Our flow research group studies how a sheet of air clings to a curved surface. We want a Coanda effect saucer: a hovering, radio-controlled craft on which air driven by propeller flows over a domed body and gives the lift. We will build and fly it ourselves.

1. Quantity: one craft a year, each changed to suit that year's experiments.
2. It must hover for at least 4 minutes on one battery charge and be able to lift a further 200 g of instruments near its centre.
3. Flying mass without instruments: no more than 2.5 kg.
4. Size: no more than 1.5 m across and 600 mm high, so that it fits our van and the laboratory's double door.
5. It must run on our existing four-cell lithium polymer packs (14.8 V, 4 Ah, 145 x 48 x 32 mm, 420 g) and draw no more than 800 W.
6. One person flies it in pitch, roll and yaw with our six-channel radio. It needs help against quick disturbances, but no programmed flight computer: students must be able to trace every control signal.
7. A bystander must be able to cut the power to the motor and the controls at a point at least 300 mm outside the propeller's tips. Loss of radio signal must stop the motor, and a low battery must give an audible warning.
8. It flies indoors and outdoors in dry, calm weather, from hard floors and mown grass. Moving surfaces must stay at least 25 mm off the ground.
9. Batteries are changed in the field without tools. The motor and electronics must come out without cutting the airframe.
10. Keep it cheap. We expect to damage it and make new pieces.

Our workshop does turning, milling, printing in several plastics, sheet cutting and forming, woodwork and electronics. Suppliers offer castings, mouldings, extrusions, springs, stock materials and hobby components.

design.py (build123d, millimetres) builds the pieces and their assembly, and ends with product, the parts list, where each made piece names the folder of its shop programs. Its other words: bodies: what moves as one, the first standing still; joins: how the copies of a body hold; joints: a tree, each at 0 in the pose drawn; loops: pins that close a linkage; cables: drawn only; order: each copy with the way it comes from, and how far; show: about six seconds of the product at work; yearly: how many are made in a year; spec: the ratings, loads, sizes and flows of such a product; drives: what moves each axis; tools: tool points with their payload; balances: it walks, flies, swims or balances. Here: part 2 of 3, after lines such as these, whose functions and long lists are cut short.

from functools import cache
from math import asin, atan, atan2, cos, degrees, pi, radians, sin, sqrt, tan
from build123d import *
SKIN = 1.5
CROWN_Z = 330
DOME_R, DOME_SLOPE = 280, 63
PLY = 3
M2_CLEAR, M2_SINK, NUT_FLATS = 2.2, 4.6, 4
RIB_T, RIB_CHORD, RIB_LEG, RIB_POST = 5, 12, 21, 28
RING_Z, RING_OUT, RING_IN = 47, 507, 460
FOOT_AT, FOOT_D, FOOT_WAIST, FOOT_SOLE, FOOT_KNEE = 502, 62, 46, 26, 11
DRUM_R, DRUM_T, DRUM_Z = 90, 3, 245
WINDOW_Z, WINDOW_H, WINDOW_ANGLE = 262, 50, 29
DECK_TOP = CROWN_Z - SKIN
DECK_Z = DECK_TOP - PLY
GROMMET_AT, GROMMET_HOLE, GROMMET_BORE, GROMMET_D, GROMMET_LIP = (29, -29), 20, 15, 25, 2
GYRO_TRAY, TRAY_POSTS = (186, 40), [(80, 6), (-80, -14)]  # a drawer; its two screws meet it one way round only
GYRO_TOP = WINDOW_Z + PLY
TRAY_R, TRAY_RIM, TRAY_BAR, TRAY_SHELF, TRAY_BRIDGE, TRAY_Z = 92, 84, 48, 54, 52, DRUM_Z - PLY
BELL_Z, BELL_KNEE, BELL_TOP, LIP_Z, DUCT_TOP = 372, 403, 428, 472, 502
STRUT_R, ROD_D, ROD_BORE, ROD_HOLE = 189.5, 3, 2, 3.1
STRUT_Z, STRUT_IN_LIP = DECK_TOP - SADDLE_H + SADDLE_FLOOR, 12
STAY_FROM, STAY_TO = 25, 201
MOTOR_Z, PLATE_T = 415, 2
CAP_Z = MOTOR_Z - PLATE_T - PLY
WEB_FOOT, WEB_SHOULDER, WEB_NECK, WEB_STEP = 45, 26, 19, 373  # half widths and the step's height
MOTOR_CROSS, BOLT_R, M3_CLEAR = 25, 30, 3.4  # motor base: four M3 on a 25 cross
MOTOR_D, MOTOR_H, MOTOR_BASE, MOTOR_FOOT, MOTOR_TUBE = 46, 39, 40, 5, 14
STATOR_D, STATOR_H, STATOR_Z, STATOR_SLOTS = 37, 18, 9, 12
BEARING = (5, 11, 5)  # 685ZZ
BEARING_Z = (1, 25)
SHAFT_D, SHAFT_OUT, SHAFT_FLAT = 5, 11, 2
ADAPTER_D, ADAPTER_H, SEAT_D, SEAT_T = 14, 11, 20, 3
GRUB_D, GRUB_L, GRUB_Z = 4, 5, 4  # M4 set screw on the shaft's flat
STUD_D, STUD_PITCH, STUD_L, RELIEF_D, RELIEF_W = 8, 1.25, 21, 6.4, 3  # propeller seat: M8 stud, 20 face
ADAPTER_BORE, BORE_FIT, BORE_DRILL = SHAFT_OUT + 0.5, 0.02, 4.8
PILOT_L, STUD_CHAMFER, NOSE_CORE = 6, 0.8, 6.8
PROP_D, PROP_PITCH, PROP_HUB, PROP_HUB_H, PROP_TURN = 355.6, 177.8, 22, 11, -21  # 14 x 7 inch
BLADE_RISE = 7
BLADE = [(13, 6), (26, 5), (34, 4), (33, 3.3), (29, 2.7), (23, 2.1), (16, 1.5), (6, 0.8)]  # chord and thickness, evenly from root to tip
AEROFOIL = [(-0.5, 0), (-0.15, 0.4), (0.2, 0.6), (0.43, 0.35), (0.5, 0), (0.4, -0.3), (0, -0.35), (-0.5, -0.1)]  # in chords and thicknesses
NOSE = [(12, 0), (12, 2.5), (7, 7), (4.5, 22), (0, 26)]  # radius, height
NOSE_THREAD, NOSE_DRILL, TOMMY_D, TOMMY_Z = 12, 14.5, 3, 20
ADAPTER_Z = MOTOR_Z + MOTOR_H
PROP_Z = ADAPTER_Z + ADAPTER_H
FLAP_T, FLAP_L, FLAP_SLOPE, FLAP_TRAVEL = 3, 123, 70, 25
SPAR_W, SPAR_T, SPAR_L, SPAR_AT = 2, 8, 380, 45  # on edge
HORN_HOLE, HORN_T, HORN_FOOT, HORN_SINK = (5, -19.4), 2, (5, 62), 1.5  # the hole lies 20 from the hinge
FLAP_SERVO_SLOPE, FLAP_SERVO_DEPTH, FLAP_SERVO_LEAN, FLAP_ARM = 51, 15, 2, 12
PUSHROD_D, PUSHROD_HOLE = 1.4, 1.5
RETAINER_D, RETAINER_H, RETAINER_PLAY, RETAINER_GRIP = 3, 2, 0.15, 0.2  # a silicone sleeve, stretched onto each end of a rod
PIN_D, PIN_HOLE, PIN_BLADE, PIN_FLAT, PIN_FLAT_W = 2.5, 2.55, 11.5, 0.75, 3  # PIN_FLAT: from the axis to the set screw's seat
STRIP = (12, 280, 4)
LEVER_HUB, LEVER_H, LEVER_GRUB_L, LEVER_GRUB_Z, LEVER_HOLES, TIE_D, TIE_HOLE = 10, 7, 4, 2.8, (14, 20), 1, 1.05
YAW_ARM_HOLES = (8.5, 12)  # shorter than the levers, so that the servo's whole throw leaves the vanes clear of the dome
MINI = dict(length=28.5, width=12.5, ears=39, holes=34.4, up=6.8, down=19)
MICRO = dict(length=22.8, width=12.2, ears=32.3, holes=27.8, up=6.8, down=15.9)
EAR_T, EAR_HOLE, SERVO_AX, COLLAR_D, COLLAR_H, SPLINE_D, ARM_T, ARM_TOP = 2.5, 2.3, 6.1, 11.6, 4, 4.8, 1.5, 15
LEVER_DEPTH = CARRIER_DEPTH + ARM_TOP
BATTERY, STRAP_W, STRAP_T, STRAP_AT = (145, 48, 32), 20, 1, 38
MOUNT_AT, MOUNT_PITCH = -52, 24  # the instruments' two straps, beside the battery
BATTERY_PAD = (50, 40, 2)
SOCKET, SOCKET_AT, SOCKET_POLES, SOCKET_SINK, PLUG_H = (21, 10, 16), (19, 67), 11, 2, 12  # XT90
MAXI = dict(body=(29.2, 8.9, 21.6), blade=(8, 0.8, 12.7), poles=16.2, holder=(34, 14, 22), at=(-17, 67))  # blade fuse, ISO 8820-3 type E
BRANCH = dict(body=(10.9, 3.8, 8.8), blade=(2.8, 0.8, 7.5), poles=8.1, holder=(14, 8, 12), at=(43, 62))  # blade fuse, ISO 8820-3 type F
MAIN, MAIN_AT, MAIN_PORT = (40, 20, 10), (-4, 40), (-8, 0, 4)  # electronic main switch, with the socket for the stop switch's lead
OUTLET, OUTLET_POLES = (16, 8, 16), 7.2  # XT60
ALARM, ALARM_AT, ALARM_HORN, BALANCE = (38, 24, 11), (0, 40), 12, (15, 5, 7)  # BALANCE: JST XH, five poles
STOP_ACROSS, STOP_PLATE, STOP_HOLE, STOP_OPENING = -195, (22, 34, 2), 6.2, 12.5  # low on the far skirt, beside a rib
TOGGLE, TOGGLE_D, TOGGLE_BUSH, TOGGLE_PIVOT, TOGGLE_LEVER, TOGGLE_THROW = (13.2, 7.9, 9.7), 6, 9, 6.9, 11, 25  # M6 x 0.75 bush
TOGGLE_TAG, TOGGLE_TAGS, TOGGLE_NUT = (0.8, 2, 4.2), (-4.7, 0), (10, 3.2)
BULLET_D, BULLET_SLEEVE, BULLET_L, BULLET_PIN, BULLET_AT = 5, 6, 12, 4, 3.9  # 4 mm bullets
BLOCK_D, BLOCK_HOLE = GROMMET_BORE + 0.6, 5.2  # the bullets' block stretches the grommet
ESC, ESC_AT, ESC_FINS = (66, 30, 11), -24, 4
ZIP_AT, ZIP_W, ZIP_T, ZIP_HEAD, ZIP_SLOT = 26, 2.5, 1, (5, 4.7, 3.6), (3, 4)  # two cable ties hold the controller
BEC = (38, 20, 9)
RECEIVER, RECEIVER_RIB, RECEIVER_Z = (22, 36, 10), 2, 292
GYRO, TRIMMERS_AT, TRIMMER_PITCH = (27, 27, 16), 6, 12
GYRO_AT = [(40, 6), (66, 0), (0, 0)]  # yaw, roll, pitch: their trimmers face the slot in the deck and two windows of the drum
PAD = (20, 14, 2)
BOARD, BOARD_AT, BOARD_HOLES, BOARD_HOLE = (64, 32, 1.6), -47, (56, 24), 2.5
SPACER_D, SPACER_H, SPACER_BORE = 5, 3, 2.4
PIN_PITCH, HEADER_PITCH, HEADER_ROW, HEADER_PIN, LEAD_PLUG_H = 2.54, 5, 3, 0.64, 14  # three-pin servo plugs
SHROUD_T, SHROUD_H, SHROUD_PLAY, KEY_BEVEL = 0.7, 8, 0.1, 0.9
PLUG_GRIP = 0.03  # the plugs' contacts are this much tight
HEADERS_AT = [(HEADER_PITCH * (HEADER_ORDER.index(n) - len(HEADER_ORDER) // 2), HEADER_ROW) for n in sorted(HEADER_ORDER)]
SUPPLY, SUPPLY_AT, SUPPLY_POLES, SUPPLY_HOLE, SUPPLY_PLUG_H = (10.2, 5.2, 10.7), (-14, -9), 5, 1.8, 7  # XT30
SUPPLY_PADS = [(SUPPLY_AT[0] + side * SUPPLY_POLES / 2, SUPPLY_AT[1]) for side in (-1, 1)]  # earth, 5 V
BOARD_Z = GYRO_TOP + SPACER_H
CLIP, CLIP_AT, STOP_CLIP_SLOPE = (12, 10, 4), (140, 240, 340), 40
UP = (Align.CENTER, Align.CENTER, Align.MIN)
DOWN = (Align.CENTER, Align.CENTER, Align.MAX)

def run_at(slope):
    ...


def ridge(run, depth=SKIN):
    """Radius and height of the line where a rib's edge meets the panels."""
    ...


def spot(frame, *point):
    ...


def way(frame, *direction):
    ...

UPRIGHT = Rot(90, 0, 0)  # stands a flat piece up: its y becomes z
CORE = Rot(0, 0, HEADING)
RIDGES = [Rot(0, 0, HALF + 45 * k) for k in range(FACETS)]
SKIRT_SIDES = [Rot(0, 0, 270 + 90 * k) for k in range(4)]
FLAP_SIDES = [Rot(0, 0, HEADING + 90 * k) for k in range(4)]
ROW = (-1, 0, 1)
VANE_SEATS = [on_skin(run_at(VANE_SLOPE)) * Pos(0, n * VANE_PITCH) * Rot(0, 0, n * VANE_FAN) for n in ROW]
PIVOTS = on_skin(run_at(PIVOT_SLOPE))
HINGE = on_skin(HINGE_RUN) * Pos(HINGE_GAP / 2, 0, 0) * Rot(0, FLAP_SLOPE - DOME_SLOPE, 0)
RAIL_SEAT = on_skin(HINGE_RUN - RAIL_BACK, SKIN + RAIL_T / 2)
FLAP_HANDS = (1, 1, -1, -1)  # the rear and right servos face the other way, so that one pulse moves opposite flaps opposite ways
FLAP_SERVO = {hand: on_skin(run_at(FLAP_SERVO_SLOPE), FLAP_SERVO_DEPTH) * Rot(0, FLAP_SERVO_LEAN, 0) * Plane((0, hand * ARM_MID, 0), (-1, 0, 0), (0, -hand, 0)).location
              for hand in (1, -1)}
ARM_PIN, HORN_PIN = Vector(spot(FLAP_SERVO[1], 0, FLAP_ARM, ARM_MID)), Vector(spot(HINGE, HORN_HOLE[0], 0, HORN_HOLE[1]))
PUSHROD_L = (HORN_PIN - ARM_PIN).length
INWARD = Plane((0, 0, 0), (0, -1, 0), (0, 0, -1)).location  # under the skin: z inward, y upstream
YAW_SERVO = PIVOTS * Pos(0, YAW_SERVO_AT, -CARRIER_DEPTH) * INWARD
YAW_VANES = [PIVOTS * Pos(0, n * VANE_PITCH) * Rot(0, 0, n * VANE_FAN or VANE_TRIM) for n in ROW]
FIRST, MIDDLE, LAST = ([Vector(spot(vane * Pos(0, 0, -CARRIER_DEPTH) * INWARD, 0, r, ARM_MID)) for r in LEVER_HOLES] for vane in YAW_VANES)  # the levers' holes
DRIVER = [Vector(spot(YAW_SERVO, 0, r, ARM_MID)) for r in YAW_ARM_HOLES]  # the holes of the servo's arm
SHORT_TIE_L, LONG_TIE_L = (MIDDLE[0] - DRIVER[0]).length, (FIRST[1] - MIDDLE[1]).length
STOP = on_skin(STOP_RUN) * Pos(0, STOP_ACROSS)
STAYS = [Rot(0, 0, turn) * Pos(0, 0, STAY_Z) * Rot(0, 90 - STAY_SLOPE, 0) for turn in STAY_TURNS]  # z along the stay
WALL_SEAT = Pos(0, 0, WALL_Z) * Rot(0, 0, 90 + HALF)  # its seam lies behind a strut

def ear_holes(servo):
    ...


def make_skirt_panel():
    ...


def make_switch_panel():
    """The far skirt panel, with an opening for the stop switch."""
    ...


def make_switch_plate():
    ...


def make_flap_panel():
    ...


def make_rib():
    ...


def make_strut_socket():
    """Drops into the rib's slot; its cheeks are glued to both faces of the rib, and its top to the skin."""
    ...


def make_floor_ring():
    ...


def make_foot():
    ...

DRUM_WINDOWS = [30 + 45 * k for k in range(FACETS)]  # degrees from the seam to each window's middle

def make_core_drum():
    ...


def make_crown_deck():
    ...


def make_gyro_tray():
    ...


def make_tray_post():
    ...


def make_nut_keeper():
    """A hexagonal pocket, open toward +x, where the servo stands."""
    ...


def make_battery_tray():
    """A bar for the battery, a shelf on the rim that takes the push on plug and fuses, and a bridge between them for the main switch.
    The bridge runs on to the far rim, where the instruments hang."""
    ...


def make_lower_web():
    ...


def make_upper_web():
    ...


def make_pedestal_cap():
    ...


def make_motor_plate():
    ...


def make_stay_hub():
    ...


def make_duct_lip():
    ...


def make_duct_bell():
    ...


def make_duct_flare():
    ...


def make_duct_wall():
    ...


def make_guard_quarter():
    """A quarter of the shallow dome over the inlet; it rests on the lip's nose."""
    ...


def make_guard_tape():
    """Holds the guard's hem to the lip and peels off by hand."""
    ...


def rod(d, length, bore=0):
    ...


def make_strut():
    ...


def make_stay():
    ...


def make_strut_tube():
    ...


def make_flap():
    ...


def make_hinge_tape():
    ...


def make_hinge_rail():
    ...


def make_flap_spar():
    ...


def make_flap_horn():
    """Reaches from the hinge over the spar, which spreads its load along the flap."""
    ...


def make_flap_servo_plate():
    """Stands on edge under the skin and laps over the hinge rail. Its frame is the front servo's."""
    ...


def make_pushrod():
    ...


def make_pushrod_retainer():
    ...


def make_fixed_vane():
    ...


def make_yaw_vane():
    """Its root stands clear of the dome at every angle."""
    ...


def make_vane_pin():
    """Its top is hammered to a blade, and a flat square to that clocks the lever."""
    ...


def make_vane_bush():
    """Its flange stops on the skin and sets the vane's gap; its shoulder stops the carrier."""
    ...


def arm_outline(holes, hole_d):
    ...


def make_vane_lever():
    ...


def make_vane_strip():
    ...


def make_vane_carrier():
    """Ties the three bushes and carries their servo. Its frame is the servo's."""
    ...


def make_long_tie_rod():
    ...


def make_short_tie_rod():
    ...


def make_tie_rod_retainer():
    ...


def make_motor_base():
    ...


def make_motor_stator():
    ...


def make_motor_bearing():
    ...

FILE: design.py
def make_motor_bell():
    skirt, crown, gap = MOTOR_FOOT + 1, MOTOR_H - 10, STATOR_D / 2 + 0.4
    boss = BEARING_Z[1] + BEARING[2] + 0.1
    with BuildPart() as bell:
        with BuildSketch(Plane.XZ):
            with BuildLine():
                Polyline((ADAPTER_D / 2, MOTOR_H), (SHAFT_D / 2, MOTOR_H), (SHAFT_D / 2, MOTOR_H + SHAFT_OUT), (0, MOTOR_H + SHAFT_OUT), (0, 0),
                         (3.5, 0), (3.5, BEARING_Z[0] - 0.1), (SHAFT_D / 2, BEARING_Z[0] - 0.1), (SHAFT_D / 2, boss), (3.5, boss), (3.5, boss + 4),
                         (gap - 5, boss + 4), (gap, boss), (gap, skirt), (MOTOR_D / 2, skirt), (MOTOR_D / 2, crown))
                RadiusArc((MOTOR_D / 2, crown), (ADAPTER_D / 2, MOTOR_H), -16)
            make_face()
        revolve(axis=Axis.Z)
        with Locations((0, 0, boss)), PolarLocations(13.5, 5):
            Cylinder(3.2, MOTOR_H - boss, align=UP, mode=Mode.SUBTRACT)  # cooling holes
        with Locations((SHAFT_FLAT + 1, 0, MOTOR_H + GRUB_Z)):
            Box(2, SHAFT_D, 5, mode=Mode.SUBTRACT)
    return bell.part


def make_propeller_adapter():
    top, relief, bore = ADAPTER_H + STUD_L, ADAPTER_H + PILOT_L, (SHAFT_D + BORE_FIT) / 2
    with BuildPart() as adapter:
        with BuildSketch(Plane.XZ):
            Polygon((bore, 0), (ADAPTER_D / 2, 0), (ADAPTER_D / 2, ADAPTER_H - SEAT_T), (SEAT_D / 2, ADAPTER_H - SEAT_T),
                    (SEAT_D / 2, ADAPTER_H), (STUD_D / 2, ADAPTER_H),
                    (STUD_D / 2, relief), (RELIEF_D / 2, relief), (RELIEF_D / 2, relief + RELIEF_W), (STUD_D / 2, relief + RELIEF_W),
                    (STUD_D / 2, top - STUD_CHAMFER), (STUD_D / 2 - STUD_CHAMFER, top), (0, top),
                    (0, ADAPTER_BORE + 1 + 0.3 * BORE_DRILL), (BORE_DRILL / 2, ADAPTER_BORE + 1), (BORE_DRILL / 2, ADAPTER_BORE), (bore, ADAPTER_BORE), align=None)
        revolve(axis=Axis.Z)
        with Locations(Location((0, 0, GRUB_Z), (0, 90, 0))):
            Cylinder(GRUB_D / 2, ADAPTER_D, align=UP, mode=Mode.SUBTRACT)
    return adapter.part


def make_propeller():
    with BuildPart() as blade:
        for k, (chord, thick) in enumerate(BLADE):
            r = STUD_D + (PROP_D / 2 - STUD_D) * k / (len(BLADE) - 1)
            twist = min(degrees(atan(PROP_PITCH / (2 * pi * r))), 22 + r / 8)
            with BuildSketch(Plane((r, 0, PROP_HUB_H / 2 + BLADE_RISE * 2 * r / PROP_D), spot(Rot(twist, 0, 0), 0, 1, 0), (1, 0, 0))):
                with BuildLine():
                    outline = Edge.make_spline([Vector(x * chord, y * thick) for x, y in AEROFOIL], parameters=list(range(len(AEROFOIL))))
                    add(outline)
                    Line(outline @ 1, outline @ 0)
                make_face()
        loft()
    with BuildPart() as propeller:
        Cylinder(PROP_HUB / 2, PROP_HUB_H, align=UP)
        with PolarLocations(0, 2):
            add(blade.part)
        Cylinder(STUD_D / 2 + 0.03, PROP_HUB_H, align=UP, mode=Mode.SUBTRACT)
        with Locations((0, 0, -PROP_HUB_H), (0, 0, PROP_HUB_H)):  # both faces of the hub are flat
            Cylinder(NOSE[0][0] + 1, PROP_HUB_H, align=UP, mode=Mode.SUBTRACT)
    return propeller.part


def make_nose_nut():
    with BuildPart() as nut:
        with BuildSketch(Plane.XZ):
            with BuildLine():
                Polyline(NOSE[-1], (0, NOSE_DRILL + 0.3 * NOSE_CORE), (NOSE_CORE / 2, NOSE_DRILL), (NOSE_CORE / 2, NOSE_THREAD),
                         (STUD_D / 2, NOSE_THREAD), (STUD_D / 2, 0), *NOSE[:-1])
                TangentArc(NOSE[-1], NOSE[-2], tangent=(1, 0))
            make_face()
        revolve(axis=Axis.Z)
        with Locations(Location((0, 0, TOMMY_Z), (0, 90, 0))):
            Cylinder(TOMMY_D / 2, SEAT_D, mode=Mode.SUBTRACT)
    return nut.part


# ---------------------------------------------------------------- bought units


def servo_case(servo):
    mid = SERVO_AX - servo["length"] / 2
    with BuildPart() as case:
        with BuildSketch(Plane.XY.offset(-servo["down"])):
            with Locations((mid, 0)):
                RectangleRounded(servo["length"], servo["width"], 0.6)
        extrude(amount=servo["down"] + servo["up"])
        with BuildSketch():
            with Locations((mid, 0)):
                RectangleRounded(servo["ears"], servo["width"], 1)
            with Locations(*ear_holes(servo)):
                Circle(EAR_HOLE / 2, mode=Mode.SUBTRACT)
        extrude(amount=EAR_T)
        with BuildSketch(Plane.XY.offset(servo["up"])):
            Circle(COLLAR_D / 2)
            with Locations((-6.6, 0)):
                Circle(2.8)
        extrude(amount=COLLAR_H)
        with Locations((0, 0, servo["up"] + COLLAR_H)):
            Hole(SPLINE_D / 2 + 0.05, COLLAR_H)
    return case.part


def servo_arm(servo, holes, hole_d):
    arm = arm_outline(holes, hole_d)
    with BuildPart() as output:
        with Locations((0, 0, ARM_TOP)):
            Cylinder(SPLINE_D / 2, ARM_TOP - servo["up"] - 0.1, align=DOWN)
            Cylinder(SPLINE_D / 2 + 1.2, ARM_TOP - servo["up"] - COLLAR_H - 0.3, align=DOWN)
            Cylinder(1.8, 1, align=UP)  # the arm's screw
        with BuildSketch(Plane.XY.offset(ARM_TOP - ARM_T)):
            add(arm)
        extrude(amount=ARM_T)
    return output.part


def make_flap_servo():
    return servo_case(MINI)


def make_flap_servo_arm():
    return servo_arm(MINI, (FLAP_ARM,), PUSHROD_HOLE)


def make_yaw_servo():
    return servo_case(MICRO)


def make_yaw_servo_arm():
    return servo_arm(MICRO, YAW_ARM_HOLES, TIE_HOLE)


def block(size, radius):
    """A boxed or shrink-wrapped unit, standing on z = 0."""
    with BuildPart() as unit:
        Box(*size, align=UP)
        fillet(unit.edges().filter_by(Axis.X), radius)
    return unit.part


def make_battery():
    return block(BATTERY, 3)


def make_speed_controller():
    body = block(ESC, 2)
    with BuildPart() as controller:
        add(body)
        with Locations((0, 0, ESC[2])), GridLocations(ESC_FINS, 0, 9, 1):
            Box(ESC_FINS / 2, ESC[1], 3, align=DOWN, mode=Mode.SUBTRACT)  # heat sink, toward the deck's inlets
    return controller.part


def make_regulator():
    return block(BEC, 2)


def make_receiver():
    return block(RECEIVER, 1)


def make_gyro():
    body = block(GYRO, 0.8)
    with BuildPart() as gyro:
        add(body)
        with Locations((0, TRIMMERS_AT, GYRO[2])), GridLocations(TRIMMER_PITCH, 0, 2, 1):
            Hole(2.5, 1.5)  # gain and offset trimmers
    return gyro.part


def make_tape_pad():
    with BuildPart() as pad:
        Box(*PAD, align=UP)
    return pad.part


def make_battery_pad():
    with BuildPart() as pad:
        Box(*BATTERY_PAD, align=UP)
    return pad.part


def band(width, height, thickness, breadth):
    """A closed strap round a bundle that stands on z = 0 and runs along x."""
    with BuildPart() as strap:
        with BuildSketch(Plane.YZ):
            with Locations((0, height / 2)):
                RectangleRounded(width + 2 * thickness, height + 2 * thickness, thickness)
                Rectangle(width, height, mode=Mode.SUBTRACT)
        extrude(amount=breadth / 2, both=True)
    return strap.part


def make_battery_strap():
    return band(BATTERY[1], BATTERY[2] + BATTERY_PAD[2] + PLY, STRAP_T, STRAP_W)


def make_instrument_strap():
    """Drawn round the empty tray."""
    return band(TRAY_BRIDGE, PLY, STRAP_T, STRAP_W)


def make_cable_tie():
    height = ESC[2] + PAD[2] + PLY
    strap = band(ESC[1], height, ZIP_T, ZIP_W)
    with BuildPart() as tie:
        add(strap)
        with Locations((0, 0, height)):
            Box(*ZIP_HEAD, align=UP)
    return tie.part


def keyed_nose(size, more=0):
    """The XT plugs' D-shaped outline, which goes in one way only."""
    with BuildSketch() as nose:
        Rectangle(0.9 * size[0] + more, 0.8 * size[1] + more)
        chamfer(nose.vertices().group_by(Axis.X)[0], size[1] / 5)
    return nose.sketch


def keyed_socket(size):
    nose = keyed_nose(size)
    with BuildPart() as socket:
        Box(*size, align=UP)
        extrude(nose, amount=size[1], mode=Mode.SUBTRACT)
    return socket.part


def keyed_plug(size, grip):
    nose = keyed_nose(size, PLUG_GRIP)
    with BuildPart() as plug:
        Box(size[0], size[1], grip, align=DOWN)
        extrude(nose, amount=size[1] - 0.5)
    return plug.part


def make_power_socket():
    return keyed_socket(SOCKET)


def make_battery_plug():
    return keyed_plug(SOCKET, PLUG_H)


def make_supply_socket():
    body = keyed_socket(SUPPLY)
    with BuildPart() as socket:
        add(body)
        with Locations((0, 0, SUPPLY[2])), GridLocations(SUPPLY_POLES, 0, 2, 1):
            Cylinder(SUPPLY_HOLE / 2 - 0.1, 3, align=UP)
    return socket.part


def make_supply_plug():
    return keyed_plug(SUPPLY, SUPPLY_PLUG_H)


def make_controller_plug():
    return keyed_socket(OUTLET)


def end_of(size):
    """The middle of a unit's +x end, with z out of it."""
    return Plane((size[0] / 2, 0, size[2] / 2), (0, 1, 0), (1, 0, 0))


def make_main_switch():
    body, nose, port = block(MAIN, 1), keyed_nose(OUTLET, PLUG_GRIP), lead_outline(-PLUG_GRIP / 2)
    with BuildPart() as switch:
        add(body)
        with BuildSketch(end_of(MAIN)):
            add(nose)
        extrude(amount=OUTLET[1] - 0.5)
        with BuildSketch(Plane(MAIN_PORT)):
            add(port)
        extrude(amount=MAIN[2], mode=Mode.SUBTRACT)
    return switch.part


def make_stop_switch():
    with BuildPart() as switch:
        Box(*TOGGLE, align=DOWN)
        Cylinder(TOGGLE_D / 2, TOGGLE_BUSH, align=UP)
        chamfer(switch.edges().group_by(Axis.Z)[-1], 0.4)
        with Locations((0, 0, TOGGLE_BUSH)):
            Hole(0.36 * TOGGLE_D + 0.05, TOGGLE_BUSH - TOGGLE_PIVOT + 0.4 * TOGGLE_D)
        with Locations(*[(x, 0, -TOGGLE[2]) for x in TOGGLE_TAGS]):
            Box(*TOGGLE_TAG, align=DOWN)
    return switch.part


def make_stop_switch_lever():
    with BuildPart() as lever:
        Sphere(0.36 * TOGGLE_D)
        Cone(TOGGLE_D / 6, TOGGLE_D / 4, TOGGLE_LEVER, align=UP)
        with Locations((0, 0, TOGGLE_LEVER)):
            Sphere(TOGGLE_D / 4)
    return lever.part


def make_stop_switch_nut():
    with BuildPart() as nut:
        with BuildSketch():
            RegularPolygon(TOGGLE_NUT[0] / 2, 6, major_radius=False)
            Circle(TOGGLE_D / 2, mode=Mode.SUBTRACT)
        extrude(amount=TOGGLE_NUT[1])
    return nut.part


def make_battery_alarm():
    body, port = block(ALARM, 1), keyed_nose(BALANCE)
    with BuildPart() as alarm:
        add(body)
        with BuildSketch(end_of(ALARM)):
            add(port)
        extrude(amount=-BALANCE[1], mode=Mode.SUBTRACT)
        with GridLocations(ALARM_HORN + 2, 0, 2, 1):
            Cone(ALARM_HORN / 2, 1, 2, align=UP, mode=Mode.SUBTRACT)  # two horns, facing down
    return alarm.part


def make_balance_plug():
    return keyed_plug(BALANCE, BALANCE[2])


def fuse_holder(fuse):
    width, thickness, length = fuse["blade"]
    with BuildPart() as holder:
        Box(*fuse["holder"], align=UP)
        with GridLocations(fuse["poles"], 0, 2, 1):
            Box(width + 1, thickness - PLUG_GRIP, length + 1, align=UP, mode=Mode.SUBTRACT)
    return holder.part


def blade_fuse(fuse):
    with BuildPart() as link:
        Box(*fuse["body"], align=DOWN)
        with GridLocations(fuse["poles"], 0, 2, 1):
            Box(*fuse["blade"], align=UP)
    return link.part


def make_fuse_holder():
    return fuse_holder(MAXI)


def make_arming_fuse():
    return blade_fuse(MAXI)


def make_branch_fuse_holder():
    return fuse_holder(BRANCH)


def make_branch_fuse():
    return blade_fuse(BRANCH)


def make_bullet_block():
    """Insulates the three sockets and makes one plug of them."""
    with BuildPart() as block:
        Cylinder(BLOCK_D / 2, BULLET_L, align=DOWN)
        chamfer(block.edges().filter_by(GeomType.CIRCLE), 0.3)
        with PolarLocations(BULLET_AT, 3, 90):
            Hole(BLOCK_HOLE / 2)
    return block.part


def make_bullet_socket():
    with BuildPart() as socket:
        Cylinder(BULLET_D / 2, BULLET_L, align=DOWN)
        Cylinder(BULLET_PIN / 2, 2 * BULLET_PIN, align=DOWN, mode=Mode.SUBTRACT)
    return socket.part


def make_bullet_plug():
    with BuildPart() as plug:
        Cylinder(BULLET_SLEEVE / 2, BULLET_L, align=UP)
        Cylinder((BULLET_PIN + PLUG_GRIP) / 2, 2 * BULLET_PIN - 0.5, align=DOWN)
    return plug.part


def make_grommet():
    with BuildPart() as grommet:
        with Locations((0, 0, GROMMET_LIP / 2), (0, 0, -PLY - GROMMET_LIP / 2)):
            Cylinder(GROMMET_D / 2, GROMMET_LIP)
        fillet(grommet.edges(), 0.4 * GROMMET_LIP)
        Cylinder(GROMMET_HOLE / 2, PLY, align=DOWN)
        Cylinder(GROMMET_BORE / 2, 4 * PLY, mode=Mode.SUBTRACT)
        rims = grommet.edges().filter_by(GeomType.CIRCLE).filter_by(lambda e: abs(e.radius - GROMMET_BORE / 2) < 0.01)
        fillet(rims, 0.2 * GROMMET_LIP)
    return grommet.part


def make_lead_clip():
    with BuildPart() as clip:
        Box(*CLIP, align=UP)
        with Locations((0, 1, 1)):
            Box(CLIP[0], CLIP[1], 2.2, align=UP, mode=Mode.SUBTRACT)
    return clip.part


def make_mixer_board():
    with BuildPart() as board:
        with BuildSketch():
            RectangleRounded(*BOARD[:2], 2)
            with GridLocations(*BOARD_HOLES, 2, 2):
                Circle(BOARD_HOLE / 2, mode=Mode.SUBTRACT)
            with Locations(*HEADERS_AT), GridLocations(0, PIN_PITCH, 1, 3):
                Circle(0.5, mode=Mode.SUBTRACT)
            with Locations(*SUPPLY_PADS):
                Circle(SUPPLY_HOLE / 2, mode=Mode.SUBTRACT)
        extrude(amount=BOARD[2])
    return board.part


def lead_outline(more=0):
    """A servo plug's section: two bevels let it into its shroud one way round only."""
    with BuildSketch() as outline:
        Rectangle(PIN_PITCH + 2 * more, 3 * PIN_PITCH + 2 * more)
        chamfer(outline.vertices().group_by(Axis.X)[-1], KEY_BEVEL + more / 2)
    return outline.sketch


def make_pin_header():
    pocket, around = lead_outline(SHROUD_PLAY), 2 * (SHROUD_PLAY + SHROUD_T)
    with BuildPart() as header:
        Box(PIN_PITCH + around, 3 * PIN_PITCH + around, PIN_PITCH + SHROUD_H, align=UP)
        with BuildSketch(Plane.XY.offset(PIN_PITCH)):
            add(pocket)
        extrude(amount=SHROUD_H, mode=Mode.SUBTRACT)
        chamfer(header.faces().sort_by(Axis.Z)[-1].inner_wires()[0].edges(), 0.3)
        with Locations((0, 0, -3)), GridLocations(0, PIN_PITCH, 1, 3):
            Box(HEADER_PIN, HEADER_PIN, 9 + PIN_PITCH, align=UP)
    return header.part


def make_lead_plug():
    outline = lead_outline()
    with BuildPart() as plug:
        extrude(outline, amount=LEAD_PLUG_H)
        with GridLocations(0, PIN_PITCH, 1, 3):
            Box(HEADER_PIN - PLUG_GRIP, HEADER_PIN - PLUG_GRIP, 7, align=UP, mode=Mode.SUBTRACT)
    return plug.part


def make_board_spacer():
    return rod(SPACER_D, SPACER_H, SPACER_BORE)


@cache
def screw(d, length, head_d, head_h, key=0, point=0.35):
    """A socket screw if it has a key size, else cross-recessed; a set screw has no head."""
    with BuildPart() as piece:
        Cylinder(d / 2, length - point, align=DOWN)
        with Locations((0, 0, -length)):
            Cone(max(d / 2 - point, 0.2), d / 2, point, align=UP)
        if head_h:
            Cylinder(head_d / 2, head_h, align=UP)
            fillet(piece.edges().group_by(Axis.Z)[-1], head_h / (10 if key else 2.5))
        with BuildSketch(Plane.XY.offset(head_h)):
            if key:
                RegularPolygon(key / 2, 6, major_radius=False)
            else:
                Rectangle(d, d / 4)
                Rectangle(d / 4, d)
        extrude(amount=-d / 2, mode=Mode.SUBTRACT)
    return piece.part


def make_servo_screw():
    return screw(2, 8, 4, 1.6, point=0.25)


def make_board_screw():
    return screw(2, 10, 4, 1.6, point=0.25)


def make_tray_screw():
    shank = screw(2, 25, 0, 0, key=1.3, point=0.2)
    with BuildPart() as piece:
        add(shank)
        Cone(1, 2.24, 1.24, align=DOWN)
        with BuildSketch():
            RegularPolygon(0.65, 6, major_radius=False)
        extrude(amount=-1, mode=Mode.SUBTRACT)
    return piece.part


def make_motor_screw():
    return screw(3, 6, 5.6, 2.4)


def make_plate_bolt():
    return screw(3, 10, 5.5, 3, key=2.5)


def make_lever_set_screw():
    return screw(2, LEVER_GRUB_L, 0, 0, key=0.9, point=0.25)


def make_adapter_set_screw():
    return screw(GRUB_D, GRUB_L, 0, 0, key=2, point=0.45)


def make_small_nut():
    with BuildPart() as nut:
        with BuildSketch():
            RegularPolygon(NUT_FLATS / 2, 6, major_radius=False, rotation=30)
            Circle(1, mode=Mode.SUBTRACT)
        extrude(amount=1.6)
    return nut.part


def make_plate_nut():
    with BuildPart() as nut:
        with BuildSketch():
            RegularPolygon(5.5 / 2, 6, major_radius=False)
        extrude(amount=2.4)
        Cylinder(2.6, 4, align=UP)
        Cylinder(1.5, 4, align=UP, mode=Mode.SUBTRACT)
    return nut.part


# ---------------------------------------------------------------- places

FLIP = Rot(180, 0, 0)
ROTOR = Rot(0, 0, PROP_TURN)
GUARD_SIDES = [Rot(0, 0, 90 * k) for k in range(4)]
GUARD_TAPES = [side * Rot(0, 0, 45) for side in GUARD_SIDES]
MOUNT_SEATS = [CORE * Pos(0, MOUNT_AT + side * MOUNT_PITCH / 2, TRAY_Z) * Rot(0, 0, 90) for side in (-1, 1)]
MOTOR = CORE * Pos(0, 0, MOTOR_Z)
BOARD_SEAT = CORE * Pos(BOARD_AT, 0, BOARD_Z)
BOARD_POSTS = [BOARD_SEAT * place for place in GridLocations(*BOARD_HOLES, 2, 2)]
HEADER_SEATS = [BOARD_SEAT * Pos(*at, BOARD[2]) for at in HEADERS_AT]
BOLTS = [CORE * place for place in PolarLocations(BOLT_R, 4, 45)]
BATTERY_SEAT = CORE * Pos(0, 0, TRAY_Z - BATTERY_PAD[2] - BATTERY[2])
SOCKET_SEAT, HOLDER_SEAT, BRANCH_SEAT = (CORE * Pos(*at, TRAY_Z - SOCKET_SINK) for at in (SOCKET_AT, MAXI["at"], BRANCH["at"]))
MAIN_SEAT = CORE * Pos(*MAIN_AT, DRUM_Z + PAD[2])
OUTLET_SEAT = MAIN_SEAT * end_of(MAIN).location
ALARM_SEAT = CORE * Pos(*ALARM_AT, TRAY_Z - PAD[2] - ALARM[2])
BALANCE_SEAT = ALARM_SEAT * end_of(ALARM).location * FLIP
STOP_SIDE = 2  # the far skirt
STOP_SEAT = SKIRT_SIDES[STOP_SIDE] * STOP * Pos(0, 0, -SKIN - STOP_PLATE[2])
LEAD_SEATS = [*[seat * Pos(0, 0, PIN_PITCH) for seat in HEADER_SEATS], MAIN_SEAT * Pos(*MAIN_PORT)]
SUPPLY_SEAT = BOARD_SEAT * Pos(*SUPPLY_AT, BOARD[2] + SUPPLY[2]) * FLIP
BLOCK_SEAT = CORE * Pos(*GROMMET_AT, DECK_TOP + BULLET_L / 2)
BULLET_SEATS = [BLOCK_SEAT * Rot(0, 0, 120 * k + 90) * Pos(BULLET_AT, 0) for k in ROW]
POST_SEATS = [CORE * Pos(*at, DRUM_Z) for at in TRAY_POSTS]
ESC_SEAT = CORE * Pos(ESC_AT, 0, DECK_Z - PAD[2] - ESC[2]) * Rot(0, 0, -90)
ZIP_SEATS = [ESC_SEAT * Pos(side * ZIP_AT, 0) for side in (-1, 1)]
BEC_SEAT = CORE * Pos(0, 0, DRUM_Z + PAD[2])
RECEIVER_PAD = RIDGES[RECEIVER_RIB] * UPRIGHT * Pos(STRUT_R, RECEIVER_Z, RIB_T / 2)
RECEIVER_SEAT = RECEIVER_PAD * Pos(0, 0, PAD[2])
GYRO_PADS = [CORE * Pos(*at, GYRO_TOP) * Rot(0, 0, turn) for at, turn in zip(GYRO_AT, (0, 90, 0))]
ON_EDGE = Pos(0, GYRO[2] / 2, GYRO[1] / 2) * UPRIGHT
GYRO_SEATS = [pad * Pos(0, 0, PAD[2]) * stance for pad, stance in zip(GYRO_PADS, (Location(), ON_EDGE, ON_EDGE))]
PAD_SEATS = [*GYRO_PADS, *[seat * Pos(0, 0, ESC[2]) * Rot(0, 0, 90) for seat in ZIP_SEATS], BEC_SEAT * Pos(0, 0, -PAD[2]), RECEIVER_PAD,
             MAIN_SEAT * Pos(0, 0, -PAD[2]), ALARM_SEAT * Pos(0, 0, ALARM[2])]
CLIP_SEATS = [rib * UPRIGHT * Pos(r, CROWN_Z - SKIN - RIB_CHORD / 2 - max(0, r - 290) / 10, -RIB_T / 2) * Rot(0, 180, 0) for rib in RIDGES for r in CLIP_AT]
STOP_RIB = 1  # the stop switch's lead runs along it
STOP_CLIP = RIDGES[STOP_RIB] * UPRIGHT * Pos(*ridge(run_at(STOP_CLIP_SLOPE), SKIN + RIB_CHORD), -RIB_T / 2) * Rot(0, 0, -STOP_CLIP_SLOPE) * Rot(0, 180, 0)
YAW_SEATS = [side * vane for side in SKIRT_SIDES for vane in YAW_VANES]
LEVER_SEATS = [seat * Pos(0, 0, LEVER_H - LEVER_DEPTH) * INWARD for seat in YAW_SEATS]
TIES = [Plane(start, end - start, way(YAW_SERVO, 0, 0, 1)).location for start, end in ((DRIVER[0], MIDDLE[0]), (LAST[1], DRIVER[1]), (MIDDLE[1], FIRST[1]))]
SHORT_TIES, LONG_TIES = [side * tie for side in SKIRT_SIDES for tie in TIES[:2]], [side * TIES[2] for side in SKIRT_SIDES]
TIE_ENDS = [side * tie * Pos(x, 0, -ARM_T / 2 - RETAINER_PLAY) * FLIP
            for side in SKIRT_SIDES for tie, length in zip(TIES, (SHORT_TIE_L, SHORT_TIE_L, LONG_TIE_L)) for x in (0, length)]
FLAP_SERVOS = [side * FLAP_SERVO[hand] for side, hand in zip(FLAP_SIDES, FLAP_HANDS)]
FLAP_PLATES = [seat if hand > 0 else seat * Pos(0, 0, -PLY) * FLIP for seat, hand in zip(FLAP_SERVOS, FLAP_HANDS)]
FLAP_ARMS = [seat * Rot(0, 0, 0 if hand > 0 else 180) for seat, hand in zip(FLAP_SERVOS, FLAP_HANDS)]
PUSHRODS = [side * Plane(ARM_PIN, HORN_PIN - ARM_PIN, (0, -hand, 0)).location for side, hand in zip(FLAP_SIDES, FLAP_HANDS)]
PUSHROD_ENDS = [seat * Pos(x, 0, -t / 2 - RETAINER_PLAY) * FLIP for seat in PUSHRODS for x, t in ((0, ARM_T), (PUSHROD_L, HORN_T))]
SERVO_SEATS = [(seat, MINI) for seat in FLAP_SERVOS] + [(side * YAW_SERVO, MICRO) for side in SKIRT_SIDES]
EAR_SEATS = [seat * Pos(*hole, EAR_T) * Rot(0, 0, turn) for seat, servo in SERVO_SEATS for hole, turn in zip(ear_holes(servo), (0, 180))]
KEEPER_SEATS = [seat * Pos(0, 0, -EAR_T - PLY) * FLIP for seat in EAR_SEATS] + [post * Pos(0, 0, GYRO_TOP - DRUM_Z) for post in POST_SEATS]
NUT_SEATS = KEEPER_SEATS + [post * Pos(0, 0, -SPACER_H - PLY) * FLIP for post in BOARD_POSTS]


def copies(piece, places):
    return [place * piece for place in places]


if __name__ == "__main__":
    assembly = Compound(children=[
        CORE * Pos(0, 0, TRAY_Z) * make_battery_tray(),  # Battery tray-1
        CORE * Pos(0, 0, DRUM_Z) * Rot(0, 0, -DRUM_WINDOWS[0]) * make_core_drum(),  # Core drum-1
        CORE * Pos(0, 0, WINDOW_Z) * make_gyro_tray(),  # Gyro tray-1
        CORE * Pos(0, 0, DECK_Z) * make_crown_deck(),  # Crown deck-1
        *copies(make_rib(), [rib * UPRIGHT for rib in RIDGES]),  # Rib
        *copies(make_strut_socket(), [rib * Pos(STRUT_R, 0, DECK_TOP) for rib in RIDGES]),  # Strut socket
        Pos(0, 0, RING_Z) * make_floor_ring(),  # Floor ring-1
        *copies(make_foot(), [rib * Pos(FOOT_AT, 0) for rib in RIDGES]),  # Foot
        *copies(make_skirt_panel(), SKIRT_SIDES[:STOP_SIDE] + SKIRT_SIDES[STOP_SIDE + 1:]),  # Skirt panel
        SKIRT_SIDES[STOP_SIDE] * make_switch_panel(),  # Switch panel-1
        *copies(make_flap_panel(), FLAP_SIDES),  # Flap panel
        *copies(make_fixed_vane(), [side * seat * UPRIGHT for side in FLAP_SIDES for seat in VANE_SEATS]),  # Fixed vane
        *copies(make_hinge_rail(), [side * RAIL_SEAT for side in FLAP_SIDES]),  # Hinge rail
        *copies(make_hinge_tape(), [side * HINGE for side in FLAP_SIDES]),  # Hinge tape
        *copies(make_flap(), [side * HINGE for side in FLAP_SIDES]),  # Flap
        *copies(make_flap_spar(), [side * HINGE * Pos(SPAR_AT, 0, -FLAP_T) for side in FLAP_SIDES]),  # Flap spar
        *copies(make_flap_horn(), [side * HINGE * UPRIGHT for side in FLAP_SIDES]),  # Flap horn
        *copies(make_flap_servo_plate(), FLAP_PLATES),  # Flap servo plate
        *copies(make_flap_servo(), FLAP_SERVOS),  # Flap servo
        *copies(make_flap_servo_arm(), FLAP_ARMS),  # Flap servo arm
        *copies(make_pushrod(), PUSHRODS),  # Pushrod
        *copies(make_pushrod_retainer(), PUSHROD_ENDS),  # Pushrod retainer
        *copies(make_vane_strip(), [side * PIVOTS * Pos(0, 0, -SKIN - STRIP[0] ** 2 / (8 * (DOME_R - SKIN))) for side in SKIRT_SIDES]),  # Vane strip
        *copies(make_vane_carrier(), [side * YAW_SERVO for side in SKIRT_SIDES]),  # Vane carrier
        *copies(make_vane_bush(), YAW_SEATS),  # Vane bush
        *copies(make_yaw_vane(), [seat * UPRIGHT for seat in YAW_SEATS]),  # Yaw vane
        *copies(make_vane_pin(), YAW_SEATS),  # Vane pin
        *copies(make_vane_lever(), LEVER_SEATS),  # Vane lever
        *copies(make_lever_set_screw(), [seat * Pos(0, -PIN_FLAT - LEVER_GRUB_L, LEVER_GRUB_Z) * UPRIGHT for seat in LEVER_SEATS]),  # Lever set screw
        *copies(make_yaw_servo(), [side * YAW_SERVO for side in SKIRT_SIDES]),  # Yaw servo
        *copies(make_yaw_servo_arm(), [side * YAW_SERVO for side in SKIRT_SIDES]),  # Yaw servo arm
        *copies(make_long_tie_rod(), LONG_TIES),  # Long tie rod
        *copies(make_short_tie_rod(), SHORT_TIES),  # Short tie rod
        *copies(make_tie_rod_retainer(), TIE_ENDS),  # Tie rod retainer
        *copies(make_servo_screw(), EAR_SEATS),  # Servo screw
        CORE * UPRIGHT * make_lower_web(),  # Lower web-1
        CORE * Rot(0, 0, 90) * UPRIGHT * make_upper_web(),  # Upper web-1
        CORE * Pos(0, 0, WEB_STEP) * make_stay_hub(),  # Stay hub-1
        CORE * Pos(0, 0, CAP_Z) * make_pedestal_cap(),  # Pedestal cap-1
        MOTOR * Pos(0, 0, -PLATE_T) * make_motor_plate(),  # Motor plate-1
        *copies(make_plate_bolt(), [bolt * Pos(0, 0, MOTOR_Z) for bolt in BOLTS]),  # Plate bolt
        *copies(make_plate_nut(), [bolt * Pos(0, 0, CAP_Z) * FLIP for bolt in BOLTS]),  # Plate nut
        *copies(make_motor_screw(), [MOTOR * place * Pos(0, 0, -PLATE_T) * FLIP for place in PolarLocations(MOTOR_CROSS / 2, 4, 45)]),  # Motor screw
        MOTOR * make_motor_base(),  # Motor base-1
        MOTOR * make_motor_stator(),  # Motor stator-1
        *copies(make_motor_bearing(), [MOTOR * Pos(0, 0, z) for z in BEARING_Z]),  # Motor bearing
        ROTOR * Pos(0, 0, MOTOR_Z) * make_motor_bell(),  # Motor bell-1
        ROTOR * Pos(0, 0, ADAPTER_Z) * make_propeller_adapter(),  # Propeller adapter-1
        ROTOR * Pos(SHAFT_FLAT + GRUB_L, 0, ADAPTER_Z + GRUB_Z) * Rot(0, 90, 0) * make_adapter_set_screw(),  # Adapter set screw-1
        ROTOR * Pos(0, 0, PROP_Z) * make_propeller(),  # Propeller-1
        ROTOR * Pos(0, 0, PROP_Z + PROP_HUB_H) * make_nose_nut(),  # Nose nut-1
        *copies(make_strut_tube(), [rib * Pos(STRUT_R, 0, BELL_TOP) for rib in RIDGES]),  # Strut tube
        *copies(make_strut(), [rib * Pos(STRUT_R, 0, STRUT_Z) for rib in RIDGES]),  # Strut
        *copies(make_stay(), [stay * Pos(0, 0, STAY_FROM) for stay in STAYS]),  # Stay
        Location() * make_duct_bell(),  # Duct bell-1
        Location() * make_duct_flare(),  # Duct flare-1
        WALL_SEAT * make_duct_wall(),  # Duct wall-1
        Location() * make_duct_lip(),  # Duct lip-1
        *copies(make_guard_quarter(), GUARD_SIDES),  # Guard quarter
        *copies(make_guard_tape(), GUARD_TAPES),  # Guard tape
        BATTERY_SEAT * make_battery(),  # Battery-1
        BATTERY_SEAT * Pos(0, 0, BATTERY[2]) * make_battery_pad(),  # Battery pad-1

        *copies(make_battery_strap(), [BATTERY_SEAT * Pos(side * STRAP_AT, 0) for side in (-1, 1)]),  # Battery strap
        *copies(make_instrument_strap(), MOUNT_SEATS),  # Instrument strap
        SOCKET_SEAT * make_power_socket(),  # Power socket-1
        SOCKET_SEAT * make_battery_plug(),  # Battery plug-1
        HOLDER_SEAT * make_fuse_holder(),  # Fuse holder-1
        HOLDER_SEAT * make_arming_fuse(),  # Arming fuse-1
        BRANCH_SEAT * make_branch_fuse_holder(),  # Branch fuse holder-1
        BRANCH_SEAT * make_branch_fuse(),  # Branch fuse-1
        MAIN_SEAT * make_main_switch(),  # Main switch-1
        OUTLET_SEAT * make_controller_plug(),  # Controller plug-1
        STOP_SEAT * make_switch_plate(),  # Switch plate-1
        STOP_SEAT * make_stop_switch(),  # Stop switch-1
        STOP_SEAT * Pos(0, 0, TOGGLE_PIVOT) * Rot(0, TOGGLE_THROW / 2, 0) * make_stop_switch_lever(),  # Stop switch lever-1
        STOP_SEAT * Pos(0, 0, STOP_PLATE[2]) * make_stop_switch_nut(),  # Stop switch nut-1
        ALARM_SEAT * make_battery_alarm(),  # Battery alarm-1
        BALANCE_SEAT * make_balance_plug(),  # Balance plug-1
        BLOCK_SEAT * make_bullet_block(),  # Bullet block-1
        *copies(make_bullet_socket(), BULLET_SEATS),  # Bullet socket
        *copies(make_bullet_plug(), BULLET_SEATS),  # Bullet plug
        SUPPLY_SEAT * make_supply_socket(),  # Supply socket-1
        SUPPLY_SEAT * make_supply_plug(),  # Supply plug-1
        ESC_SEAT * make_speed_controller(),  # Speed controller-1
        *copies(make_cable_tie(), ZIP_SEATS),  # Cable tie
        BEC_SEAT * make_regulator(),  # Regulator-1
        RECEIVER_SEAT * make_receiver(),  # Receiver-1
        *copies(make_gyro(), GYRO_SEATS),  # Gyro
        *copies(make_tape_pad(), PAD_SEATS),  # Tape pad
        CORE * Pos(*GROMMET_AT, DECK_TOP) * make_grommet(),  # Grommet-1
        *copies(make_lead_clip(), [*CLIP_SEATS, STOP_CLIP]),  # Lead clip
        BOARD_SEAT * make_mixer_board(),  # Mixer board-1
        *copies(make_pin_header(), HEADER_SEATS),  # Pin header
        *copies(make_lead_plug(), LEAD_SEATS),  # Lead plug
        *copies(make_board_spacer(), [post * Pos(0, 0, -SPACER_H) for post in BOARD_POSTS]),  # Board spacer
        *copies(make_board_screw(), [post * Pos(0, 0, BOARD[2]) for post in BOARD_POSTS]),  # Board screw
        *copies(make_small_nut(), NUT_SEATS),  # Small nut
        *copies(make_nut_keeper(), KEEPER_SEATS),  # Nut keeper
        *copies(make_tray_post(), POST_SEATS),  # Tray post
        *copies(make_tray_screw(), [post * Pos(0, 0, -PLY) * FLIP for post in POST_SEATS]),  # Tray screw
    ])

# ---------------------------------------------------------------- product

GREY, WHITE, WOOD, BLACK = "#b3c4c4 paint", "white plastic", "birch", "black plastic"
OUTRUNNER = "brushless outrunner motor 3718, 750 KV, 800 W, 14.8 V, shaft 5"
MINI_SERVO = "hobby servo mini 16 g, metal gears, 5 V, 0.3 N m"
MICRO_SERVO = "hobby servo 9 g with a two-hole arm, 5 V, 0.15 N m"
TOGGLE_SWITCH = "miniature toggle switch, 6 mm bush, without its nut, on-off, SPST, 3 A"


def thread(male, d, pitch, start, end):
    return {"male": male, "d": d, "pitch": pitch, "from": start, "to": end}


def bought(name, material, finish, grams, **more):
    return {"bought": name, "material": material, "finish": finish, "grams": grams, **more}


MADE = {
    ("foam", GREY): ["Skirt panel", "Switch panel", "Flap panel", "Flap"],
    ("foam", WHITE): ["Rib", "Floor ring", "Foot", "Core drum", "Fixed vane", "Yaw vane", "Vane strip", "Duct bell", "Duct flare", "Duct wall", "Duct lip"],
    ("plywood", WOOD): ["Battery tray", "Gyro tray", "Crown deck", "Lower web", "Upper web", "Pedestal cap", "Flap servo plate", "Flap horn", "Vane carrier", "Nut keeper",
                        "Switch plate"],
    ("spruce", "spruce"): ["Hinge rail", "Flap spar"],
    ("PA12", WHITE): ["Stay hub", "Bullet block", "Strut socket", "Guard quarter"],
    ("acetal (POM)", WHITE): ["Vane lever"],
    ("PA6", WHITE): ["Vane bush", "Board spacer", "Tray post"],
    ("ABS", WHITE): ["Strut tube"],
    ("stainless spring steel 301", "stainless steel"): ["Pushrod", "Long tie rod", "Short tie rod"],
    ("aluminium 7075-T6", "black anodised"): ["Strut", "Stay"],
    ("aluminium 5052-H32", "aluminium"): ["Motor plate", "Vane pin"],
    ("aluminium 6061-T6", "aluminium"): ["Propeller adapter"],
    ("aluminium 6061-T6", "gold anodised"): ["Nose nut"],
    ("FR4", "green"): ["Mixer board"],
}
pieces = {name: {"folder": name.lower().replace(" ", "_"), "material": material, "finish": finish} for (material, finish), names in MADE.items() for name in names}
pieces["Propeller adapter"]["threads"] = [thread(True, STUD_D, STUD_PITCH, (0, 0, ADAPTER_H + PILOT_L + RELIEF_W), (0, 0, ADAPTER_H + STUD_L))]
pieces["Nose nut"]["threads"] = [thread(False, STUD_D, STUD_PITCH, (0, 0, 0), (0, 0, NOSE_THREAD))]
pieces |= {
    "Motor base": bought(OUTRUNNER, "aluminium", "black anodised", 22,
                         threads=[thread(False, 3, 0.5, spot(p, 0, 0, 0), spot(p, 0, 0, MOTOR_FOOT)) for p in PolarLocations(MOTOR_CROSS / 2, 4, 45)]),
    "Motor stator": bought(OUTRUNNER, "copper on silicon steel", "copper", 92),
    "Motor bearing": bought(OUTRUNNER, "bearing steel", "steel", 2),
    "Motor bell": bought(OUTRUNNER, "aluminium and steel", "#3c1450 paint", 67),
    "Propeller": bought("propeller 14 x 7, two blades, bore 8", "PA6-GF30", "#8c9684 plastic", 30),
    "Flap servo": bought(MINI_SERVO, "pa6, glass-filled", BLACK, 15),
    "Flap servo arm": bought(MINI_SERVO, "pom", WHITE, 1),
    "Yaw servo": bought(MICRO_SERVO, "pa6, glass-filled", BLACK, 8),
    "Yaw servo arm": bought(MICRO_SERVO, "pom", WHITE, 1),
    "Hinge tape": bought("hinge tape, grey, 25 wide", "PET", GREY, 1, flexible=True),
    "Guard tape": bought("PET tape, grey, 25 wide", "PET", GREY, 0.05, flexible=True),
    # A flight pack has no protection of its own: the fuse, the alarm on its balance lead and the controller's soft cut-off guard it
    "Battery": bought("lithium polymer battery pack 4S, 14.8 V, 4 Ah, 20C, with balance lead", "lithium polymer", "blue plastic", 420),
    "Battery pad": bought("self-adhesive hook-and-loop pad 50 x 40, both halves", "fabric", "black fabric", 1.5),
    "Battery strap": bought("hook-and-loop strap 20 x 200", "fabric", "black fabric", 2),
    "Instrument strap": bought("hook-and-loop strap 20 x 250", "fabric", "black fabric", 2.5),
    "Power socket": bought("XT90 connector with pins, 90 A", "PA6", "yellow plastic", 7),
    "Battery plug": bought("XT90 connector with sleeves, 90 A", "PA6", "yellow plastic", 6),
    "Fuse holder": bought("MAXI fuse holder, 80 A", "PA6", BLACK, 12),
    "Arming fuse": bought("MAXI blade fuse 60 A, 32 V", "PA6", "blue plastic", 5.7),
    "Branch fuse holder": bought("MINI fuse holder, 20 A", "PA6", BLACK, 2),
    "Branch fuse": bought("MINI blade fuse 5 A, 32 V", "PA6", "tan plastic", 0.6),
    "Main switch": bought("MOSFET main switch 80 A, 14.8 V, soft start, XT60 outlet, on while its remote contact is closed", "circuit board in heat-shrink", BLACK, 18),
    "Controller plug": bought("XT60 connector with pins, 60 A", "PA6", "yellow plastic", 3.5),
    "Stop switch": bought(TOGGLE_SWITCH, "brass and thermoset plastic", "nickel plated", 3, threads=[thread(True, TOGGLE_D, 0.75, (0, 0, 0.5), (0, 0, TOGGLE_BUSH))]),
    "Stop switch lever": bought(TOGGLE_SWITCH, "brass", "red plastic", 0.9),
    "Battery alarm": bought("low-voltage alarm for a 4S balance plug, 14.8 V, each cell, two horns, 100 dB at 1 m", "circuit board in heat-shrink", BLACK, 9),
    "Balance plug": bought("JST XH balance plug, five poles", "PA6", WHITE, 0.4),
    "Bullet socket": bought("4 mm bullet socket, gold-plated, 70 A", "brass", "brass", 1.2),
    "Bullet plug": bought("4 mm bullet plug in its sleeve, 70 A", "brass", BLACK, 1.3),
    "Supply socket": bought("XT30 board connector, 15 A", "PA6", "yellow plastic", 0.9),
    "Supply plug": bought("XT30 lead connector, 15 A", "PA6", "yellow plastic", 0.9),
    "Speed controller": bought("brushless speed controller 80 A, 14.8 V, with adjustable limit on input power, soft low-voltage cut-off and failsafe", "circuit board in heat-shrink", "red plastic", 55),
    "Cable tie": bought("cable tie 2.5 x 160, nylon, 80 N", "pa66", "natural white nylon", 0.45, flexible=True),
    "Regulator": bought("switching regulator 14.8 V to 5 V, 5 A, 7 A peak", "circuit board in heat-shrink", "blue plastic", 14),
    "Receiver": bought("radio control receiver, 6 channels, 5 V", "ABS", BLACK, 10),
    "Gyro": bought("piezo rate gyro, one axis, 5 V, 25 mA", "ABS", "dark grey plastic", 20),
    "Tape pad": bought("double-sided foam tape pad 20 x 14 x 2", "foam", "dark grey plastic", 0.1),
    "Grommet": bought("rubber grommet for a 20 mm hole, 20 x 15, 3 mm panel", "rubber", "black rubber", 2.17, flexible=True),
    "Lead clip": bought("self-adhesive flat cable clip 12 x 10", "PA6", WHITE, 0.2),
    "Pin header": bought("shrouded, polarised pin header, three pins at 2.54, 3 A", "PA6", BLACK, 0.4),
    "Lead plug": bought("polarised lead plug, three poles at 2.54, 3 A", "PA6", BLACK, 0.3),
    "Pushrod retainer": bought("push-on silicone keeper for 1.4 mm wire", "silicone", "white rubber", 0.02),
    "Tie rod retainer": bought("push-on silicone keeper for 1 mm wire", "silicone", "white rubber", 0.02),
    "Tray screw": {"bought": "ISO10642 M2x25"},
    "Servo screw": {"bought": "ISO7045 M2x8"},
    "Board screw": {"bought": "ISO7045 M2x10"},
    "Small nut": {"bought": "ISO4032 M2"},
    "Motor screw": {"bought": "ISO7045 M3x6"},
    "Plate bolt": {"bought": "ISO4762 M3x10"},
    "Plate nut": {"bought": "ISO10511 M3"},
    "Stop switch nut": {"bought": "ISO4035 M6x0.75"},
    "Lever set screw": {"bought": "ISO4026 M2x4"},
    "Adapter set screw": {"bought": "ISO4026 M4x5"},
}

Z, DOWNWARD = (0, 0, 1), (0, 0, -1)
bodies = {"frame": [], "rotor": ["Motor bell-1", "Propeller adapter-1", "Adapter set screw-1", "Propeller-1", "Nose nut-1"]}
joints = [{"name": "propeller", "type": "hinge", "on": "frame", "moves": "rotor", "at": (0, 0, MOTOR_Z + MOTOR_H / 2), "axis": Z}]
# It turns anticlockwise from above, so the propeller's drag tightens the right-hand nose nut
# The motor gives 0.0127 N m for each ampere over its idle 2 A: 0.6 N m at 49 A, and 0.66 at the 54 A of its 800 W
drives = [{"joint": "propeller", "by": ["Motor stator-1", "Motor bell-1"], "rated": 0.6, "peak": 0.66, "speed": 8800 * 6}]
joins, loops, order = [], [], []


def glue(first, *others):
    joins.extend([first, other, "glue"] for other in others)


def each(name, *numbers):
    return [f"{name}-{n}" for n in numbers]


def put(names, direction=None, travel=40):
    step = {"put": [names] if isinstance(names, str) else names}
    return step | {"from": direction, "travel": travel} if direction else step


def threaded(names):
    return put(names) | {"in_place": "threaded"}


def captive_nuts(plate, numbers, direction):
    glue(plate, *each("Nut keeper", *numbers), *each("Small nut", *numbers))
    return [put(each("Nut keeper", *numbers), direction), put(each("Small nut", *numbers), direction)]


def mounted_servo(name, plate, servo, frame, first_screw):
    front, back, pair = way(frame, *Z), way(frame, *DOWNWARD), (first_screw, first_screw + 1)
    return {"group": name, "steps": [put(plate), *captive_nuts(plate, pair, back), put(servo, front), put(each("Servo screw", *pair), front)]}


def hinge(name, on, moves, frame, axis=Z, **more):
    joints.append({"name": name, "type": "hinge", "on": on, "moves": moves, "at": spot(frame, 0, 0, 0), "axis": way(frame, *axis), **more})


def link(name, copy, retainers, frame, length, start, end):
    """A wire between two levers: hinged on the first, closing the loop on the second."""
    bodies[name] = [copy, *retainers]
    joins.extend([retainer, copy, "press"] for retainer in retainers)
    hinge(name, start, name, frame)
    loops.append({"between": [name, end], "at": spot(frame, length, 0, 0), "axis": way(frame, *Z)})


def led_in(names, frame, *moves):
    """Comes in by several straight moves, listed from its place outward."""
    return put(names) | {"path": [way(frame, *move) for move in moves]}


EIGHT, FOUR, HEADERS = range(1, 9), range(1, 5), range(1, len(HEADER_SEATS) + 1)

# The core. The battery tray's harness is soldered on the open tray; all else plugs into it, so that the controller comes out with its ties cut
glue("Core drum-1", "Battery tray-1", "Crown deck-1", *each("Rib", *EIGHT))
glue("Battery tray-1", "Power socket-1", "Fuse holder-1", "Branch fuse holder-1", *each("Tray post", 1, 2))
TAPED = [*[(gyro, "Gyro tray-1") for gyro in each("Gyro", 1, 2, 3)], *2 * [("Speed controller-1", "Crown deck-1")], ("Regulator-1", "Battery tray-1"),
         ("Receiver-1", f"Rib-{RECEIVER_RIB + 1}"), ("Main switch-1", "Battery tray-1"), ("Battery alarm-1", "Battery tray-1")]
for n, (unit, seat) in enumerate(TAPED, 1):
    glue(f"Tape pad-{n}", unit, seat)  # pads, clips and hinge tape are self-adhesive and peel off again
glue("Battery pad-1", "Battery tray-1", "Battery-1")  # one half sticks to each; they part at the hooks
STOP_PLUG = f"Lead plug-{len(LEAD_SEATS)}"
PLUGGED = [("Battery plug-1", "Power socket-1"), ("Arming fuse-1", "Fuse holder-1"), ("Branch fuse-1", "Branch fuse holder-1"), ("Supply plug-1", "Supply socket-1"),
           ("Controller plug-1", "Main switch-1"), (STOP_PLUG, "Main switch-1"), ("Balance plug-1", "Battery alarm-1"),
           *zip(each("Bullet plug", 1, 2, 3), each("Bullet socket", 1, 2, 3)), *zip(each("Lead plug", *HEADERS), each("Pin header", *HEADERS))]
joins += [[*pair, "press"] for pair in PLUGGED]  # they hold by sprung contacts and pull out by hand
joins += [[socket, "Mixer board-1", "solder"] for socket in ("Supply socket-1", *each("Pin header", *HEADERS))]
joins += [[strap, other, "tie"] for strap in each("Battery strap", 1, 2) for other in ("Battery-1", "Battery tray-1")]  # hook and loop
joins += [[strap, "Battery tray-1", "tie"] for strap in each("Instrument strap", 1, 2)]
joins += [[tie, other, "tie"] for tie in each("Cable tie", 1, 2) for other in ("Speed controller-1", "Crown deck-1")]
joins += [["Grommet-1", "Crown deck-1", "snap"], ["Bullet block-1", "Grommet-1", "press"]]
glue("Bullet block-1", *each("Bullet socket", 1, 2, 3))
order += [
    # The plugs are on their leads, and go on through the drum's windows once the tray is in
    {"group": "board", "steps": [put("Mixer board-1"), put(["Supply socket-1", *each("Pin header", *HEADERS)], Z), put(["Supply plug-1", *each("Lead plug", *HEADERS)], Z)]},
    {"group": "gyro tray", "steps": [put("Gyro tray-1"), *captive_nuts("Gyro tray-1", (17, 18), Z), put(each("Board spacer", *FOUR), Z), put("@board", Z),
                                     put(each("Board screw", *FOUR), Z), put(each("Small nut", 19, 20, 21, 22), DOWNWARD),
                                     put(each("Tape pad", 1, 2, 3), Z), put(each("Gyro", 1, 2, 3), Z)]},
    {"group": "crown deck", "steps": [put("Crown deck-1"), led_in("Grommet-1", CORE, (22, -22, 0), (0, 0, 20)),
                                      put("Bullet block-1", DOWNWARD), put(each("Bullet socket", 1, 2, 3), DOWNWARD),
                                      put(each("Tape pad", 4, 5), DOWNWARD), put("Speed controller-1", DOWNWARD), threaded(each("Cable tie", 1, 2))]},
    put("Battery tray-1"), put(["Power socket-1", "Fuse holder-1", "Branch fuse holder-1", *each("Tray post", 1, 2), *each("Tape pad", 6, 8)], Z),
    put(["Regulator-1", "Main switch-1"], Z), put(["Branch fuse-1", "Battery pad-1", "Tape pad-9"], DOWNWARD), put("Battery alarm-1", DOWNWARD),
    put("Core drum-1", Z), put("@crown deck", Z), led_in("Controller plug-1", CORE, (12, 0, 0), (0, 0, 35), (70, 70, 0)),
]

# The ribs slide into the forks of deck and tray, and the floor ring's slots line them up
for n, rib in enumerate(RIDGES, 1):
    clips = each("Lead clip", *range(3 * n - 2, 3 * n + 1), *[len(CLIP_SEATS) + 1] * (n == STOP_RIB + 1))
    glue(f"Rib-{n}", "Crown deck-1", "Battery tray-1", "Floor ring-1", f"Strut socket-{n}", *clips)
    glue(f"Foot-{n}", "Floor ring-1")
    glue(f"Strut-{n}", f"Strut socket-{n}", f"Strut tube-{n}", "Duct flare-1", "Duct bell-1", "Duct lip-1")
    order += [put(f"Rib-{n}", way(rib, 1, 0, 0)), put(clips, way(rib, 0, 1, 0), 15)]
order += [put(each("Strut socket", *EIGHT), Z), put("Tape pad-7", way(RECEIVER_PAD, *Z), 15), put("Receiver-1", way(RECEIVER_PAD, *Z), 20),
          put("Floor ring-1", DOWNWARD), put(each("Foot", *EIGHT), DOWNWARD)]

# Each flap is built on its panel, with its servo
FLAPS = ["front flap", "left flap", "rear flap", "right flap"]
for n, (name, side, servo, pushrod) in enumerate(zip(FLAPS, FLAP_SIDES, FLAP_SERVOS, PUSHRODS), 1):
    panel, vanes, retainers = f"Flap panel-{n}", each("Fixed vane", 3 * n - 2, 3 * n - 1, 3 * n), each("Pushrod retainer", 2 * n - 1, 2 * n)
    ridges = (2 * n + 2) % 8 + 1, (2 * n + 3) % 8 + 1
    ribs = each("Rib", *ridges)
    bodies[name], bodies[f"{name} servo"] = [f"Flap-{n}", f"Flap spar-{n}", f"Flap horn-{n}"], [f"Flap servo arm-{n}"]
    glue(panel, "Crown deck-1", *ribs, *each("Strut socket", *ridges), *vanes, f"Hinge rail-{n}", f"Flap servo plate-{n}", f"Hinge tape-{n}")
    glue(f"Hinge rail-{n}", *ribs, f"Flap servo plate-{n}")
    glue(f"Flap-{n}", f"Flap spar-{n}", f"Flap horn-{n}", f"Hinge tape-{n}")
    glue(f"Flap horn-{n}", f"Flap spar-{n}")
    hinge(name, "frame", name, side * HINGE, (0, -1, 0), range=[-FLAP_TRAVEL, FLAP_TRAVEL], flexes=f"Hinge tape-{n}")
    hinge(f"{name} servo", "frame", f"{name} servo", servo * Pos(0, 0, MINI["up"] + COLLAR_H))
    link(f"{name} pushrod", f"Pushrod-{n}", retainers, pushrod, PUSHROD_L, f"{name} servo", name)
    drives.append({"joint": name, "by": [f"Flap servo-{n}", f"Flap servo arm-{n}"], "rated": 0.16, "peak": 0.5, "speed": 240})
    inward, outward = way(side * HINGE, *DOWNWARD), way(side * HINGE, *Z)
    order += [
        {"group": name, "steps": [put(f"Flap-{n}"), put(f"Flap spar-{n}", inward), put(f"Flap horn-{n}", inward)]},
        mounted_servo(f"{name} drive", f"Flap servo plate-{n}", [f"Flap servo-{n}", f"Flap servo arm-{n}"], servo, 2 * n - 1),
        {"group": f"{name} panel", "steps": [
            put(panel), put(vanes, way(side * VANE_SEATS[1], *Z)),
            put(f"Hinge rail-{n}", way(side * RAIL_SEAT, *DOWNWARD)), put(f"@{name} drive", way(side * RAIL_SEAT, *DOWNWARD)),
            put(f"@{name}", way(side * HINGE, 1, 0, 0)), put(f"Hinge tape-{n}", outward),
            put(f"Pushrod-{n}", way(pushrod, *Z), 20), put(retainers) | {"path": [way(pushrod, 0, 0, -4), way(side * RAIL_SEAT, 0, 0, -30)]}]},
        put(f"@{name} panel", way(side, 1, 0, 0), 200),
    ]

bodies["stop lever"] = ["Stop switch lever-1"]
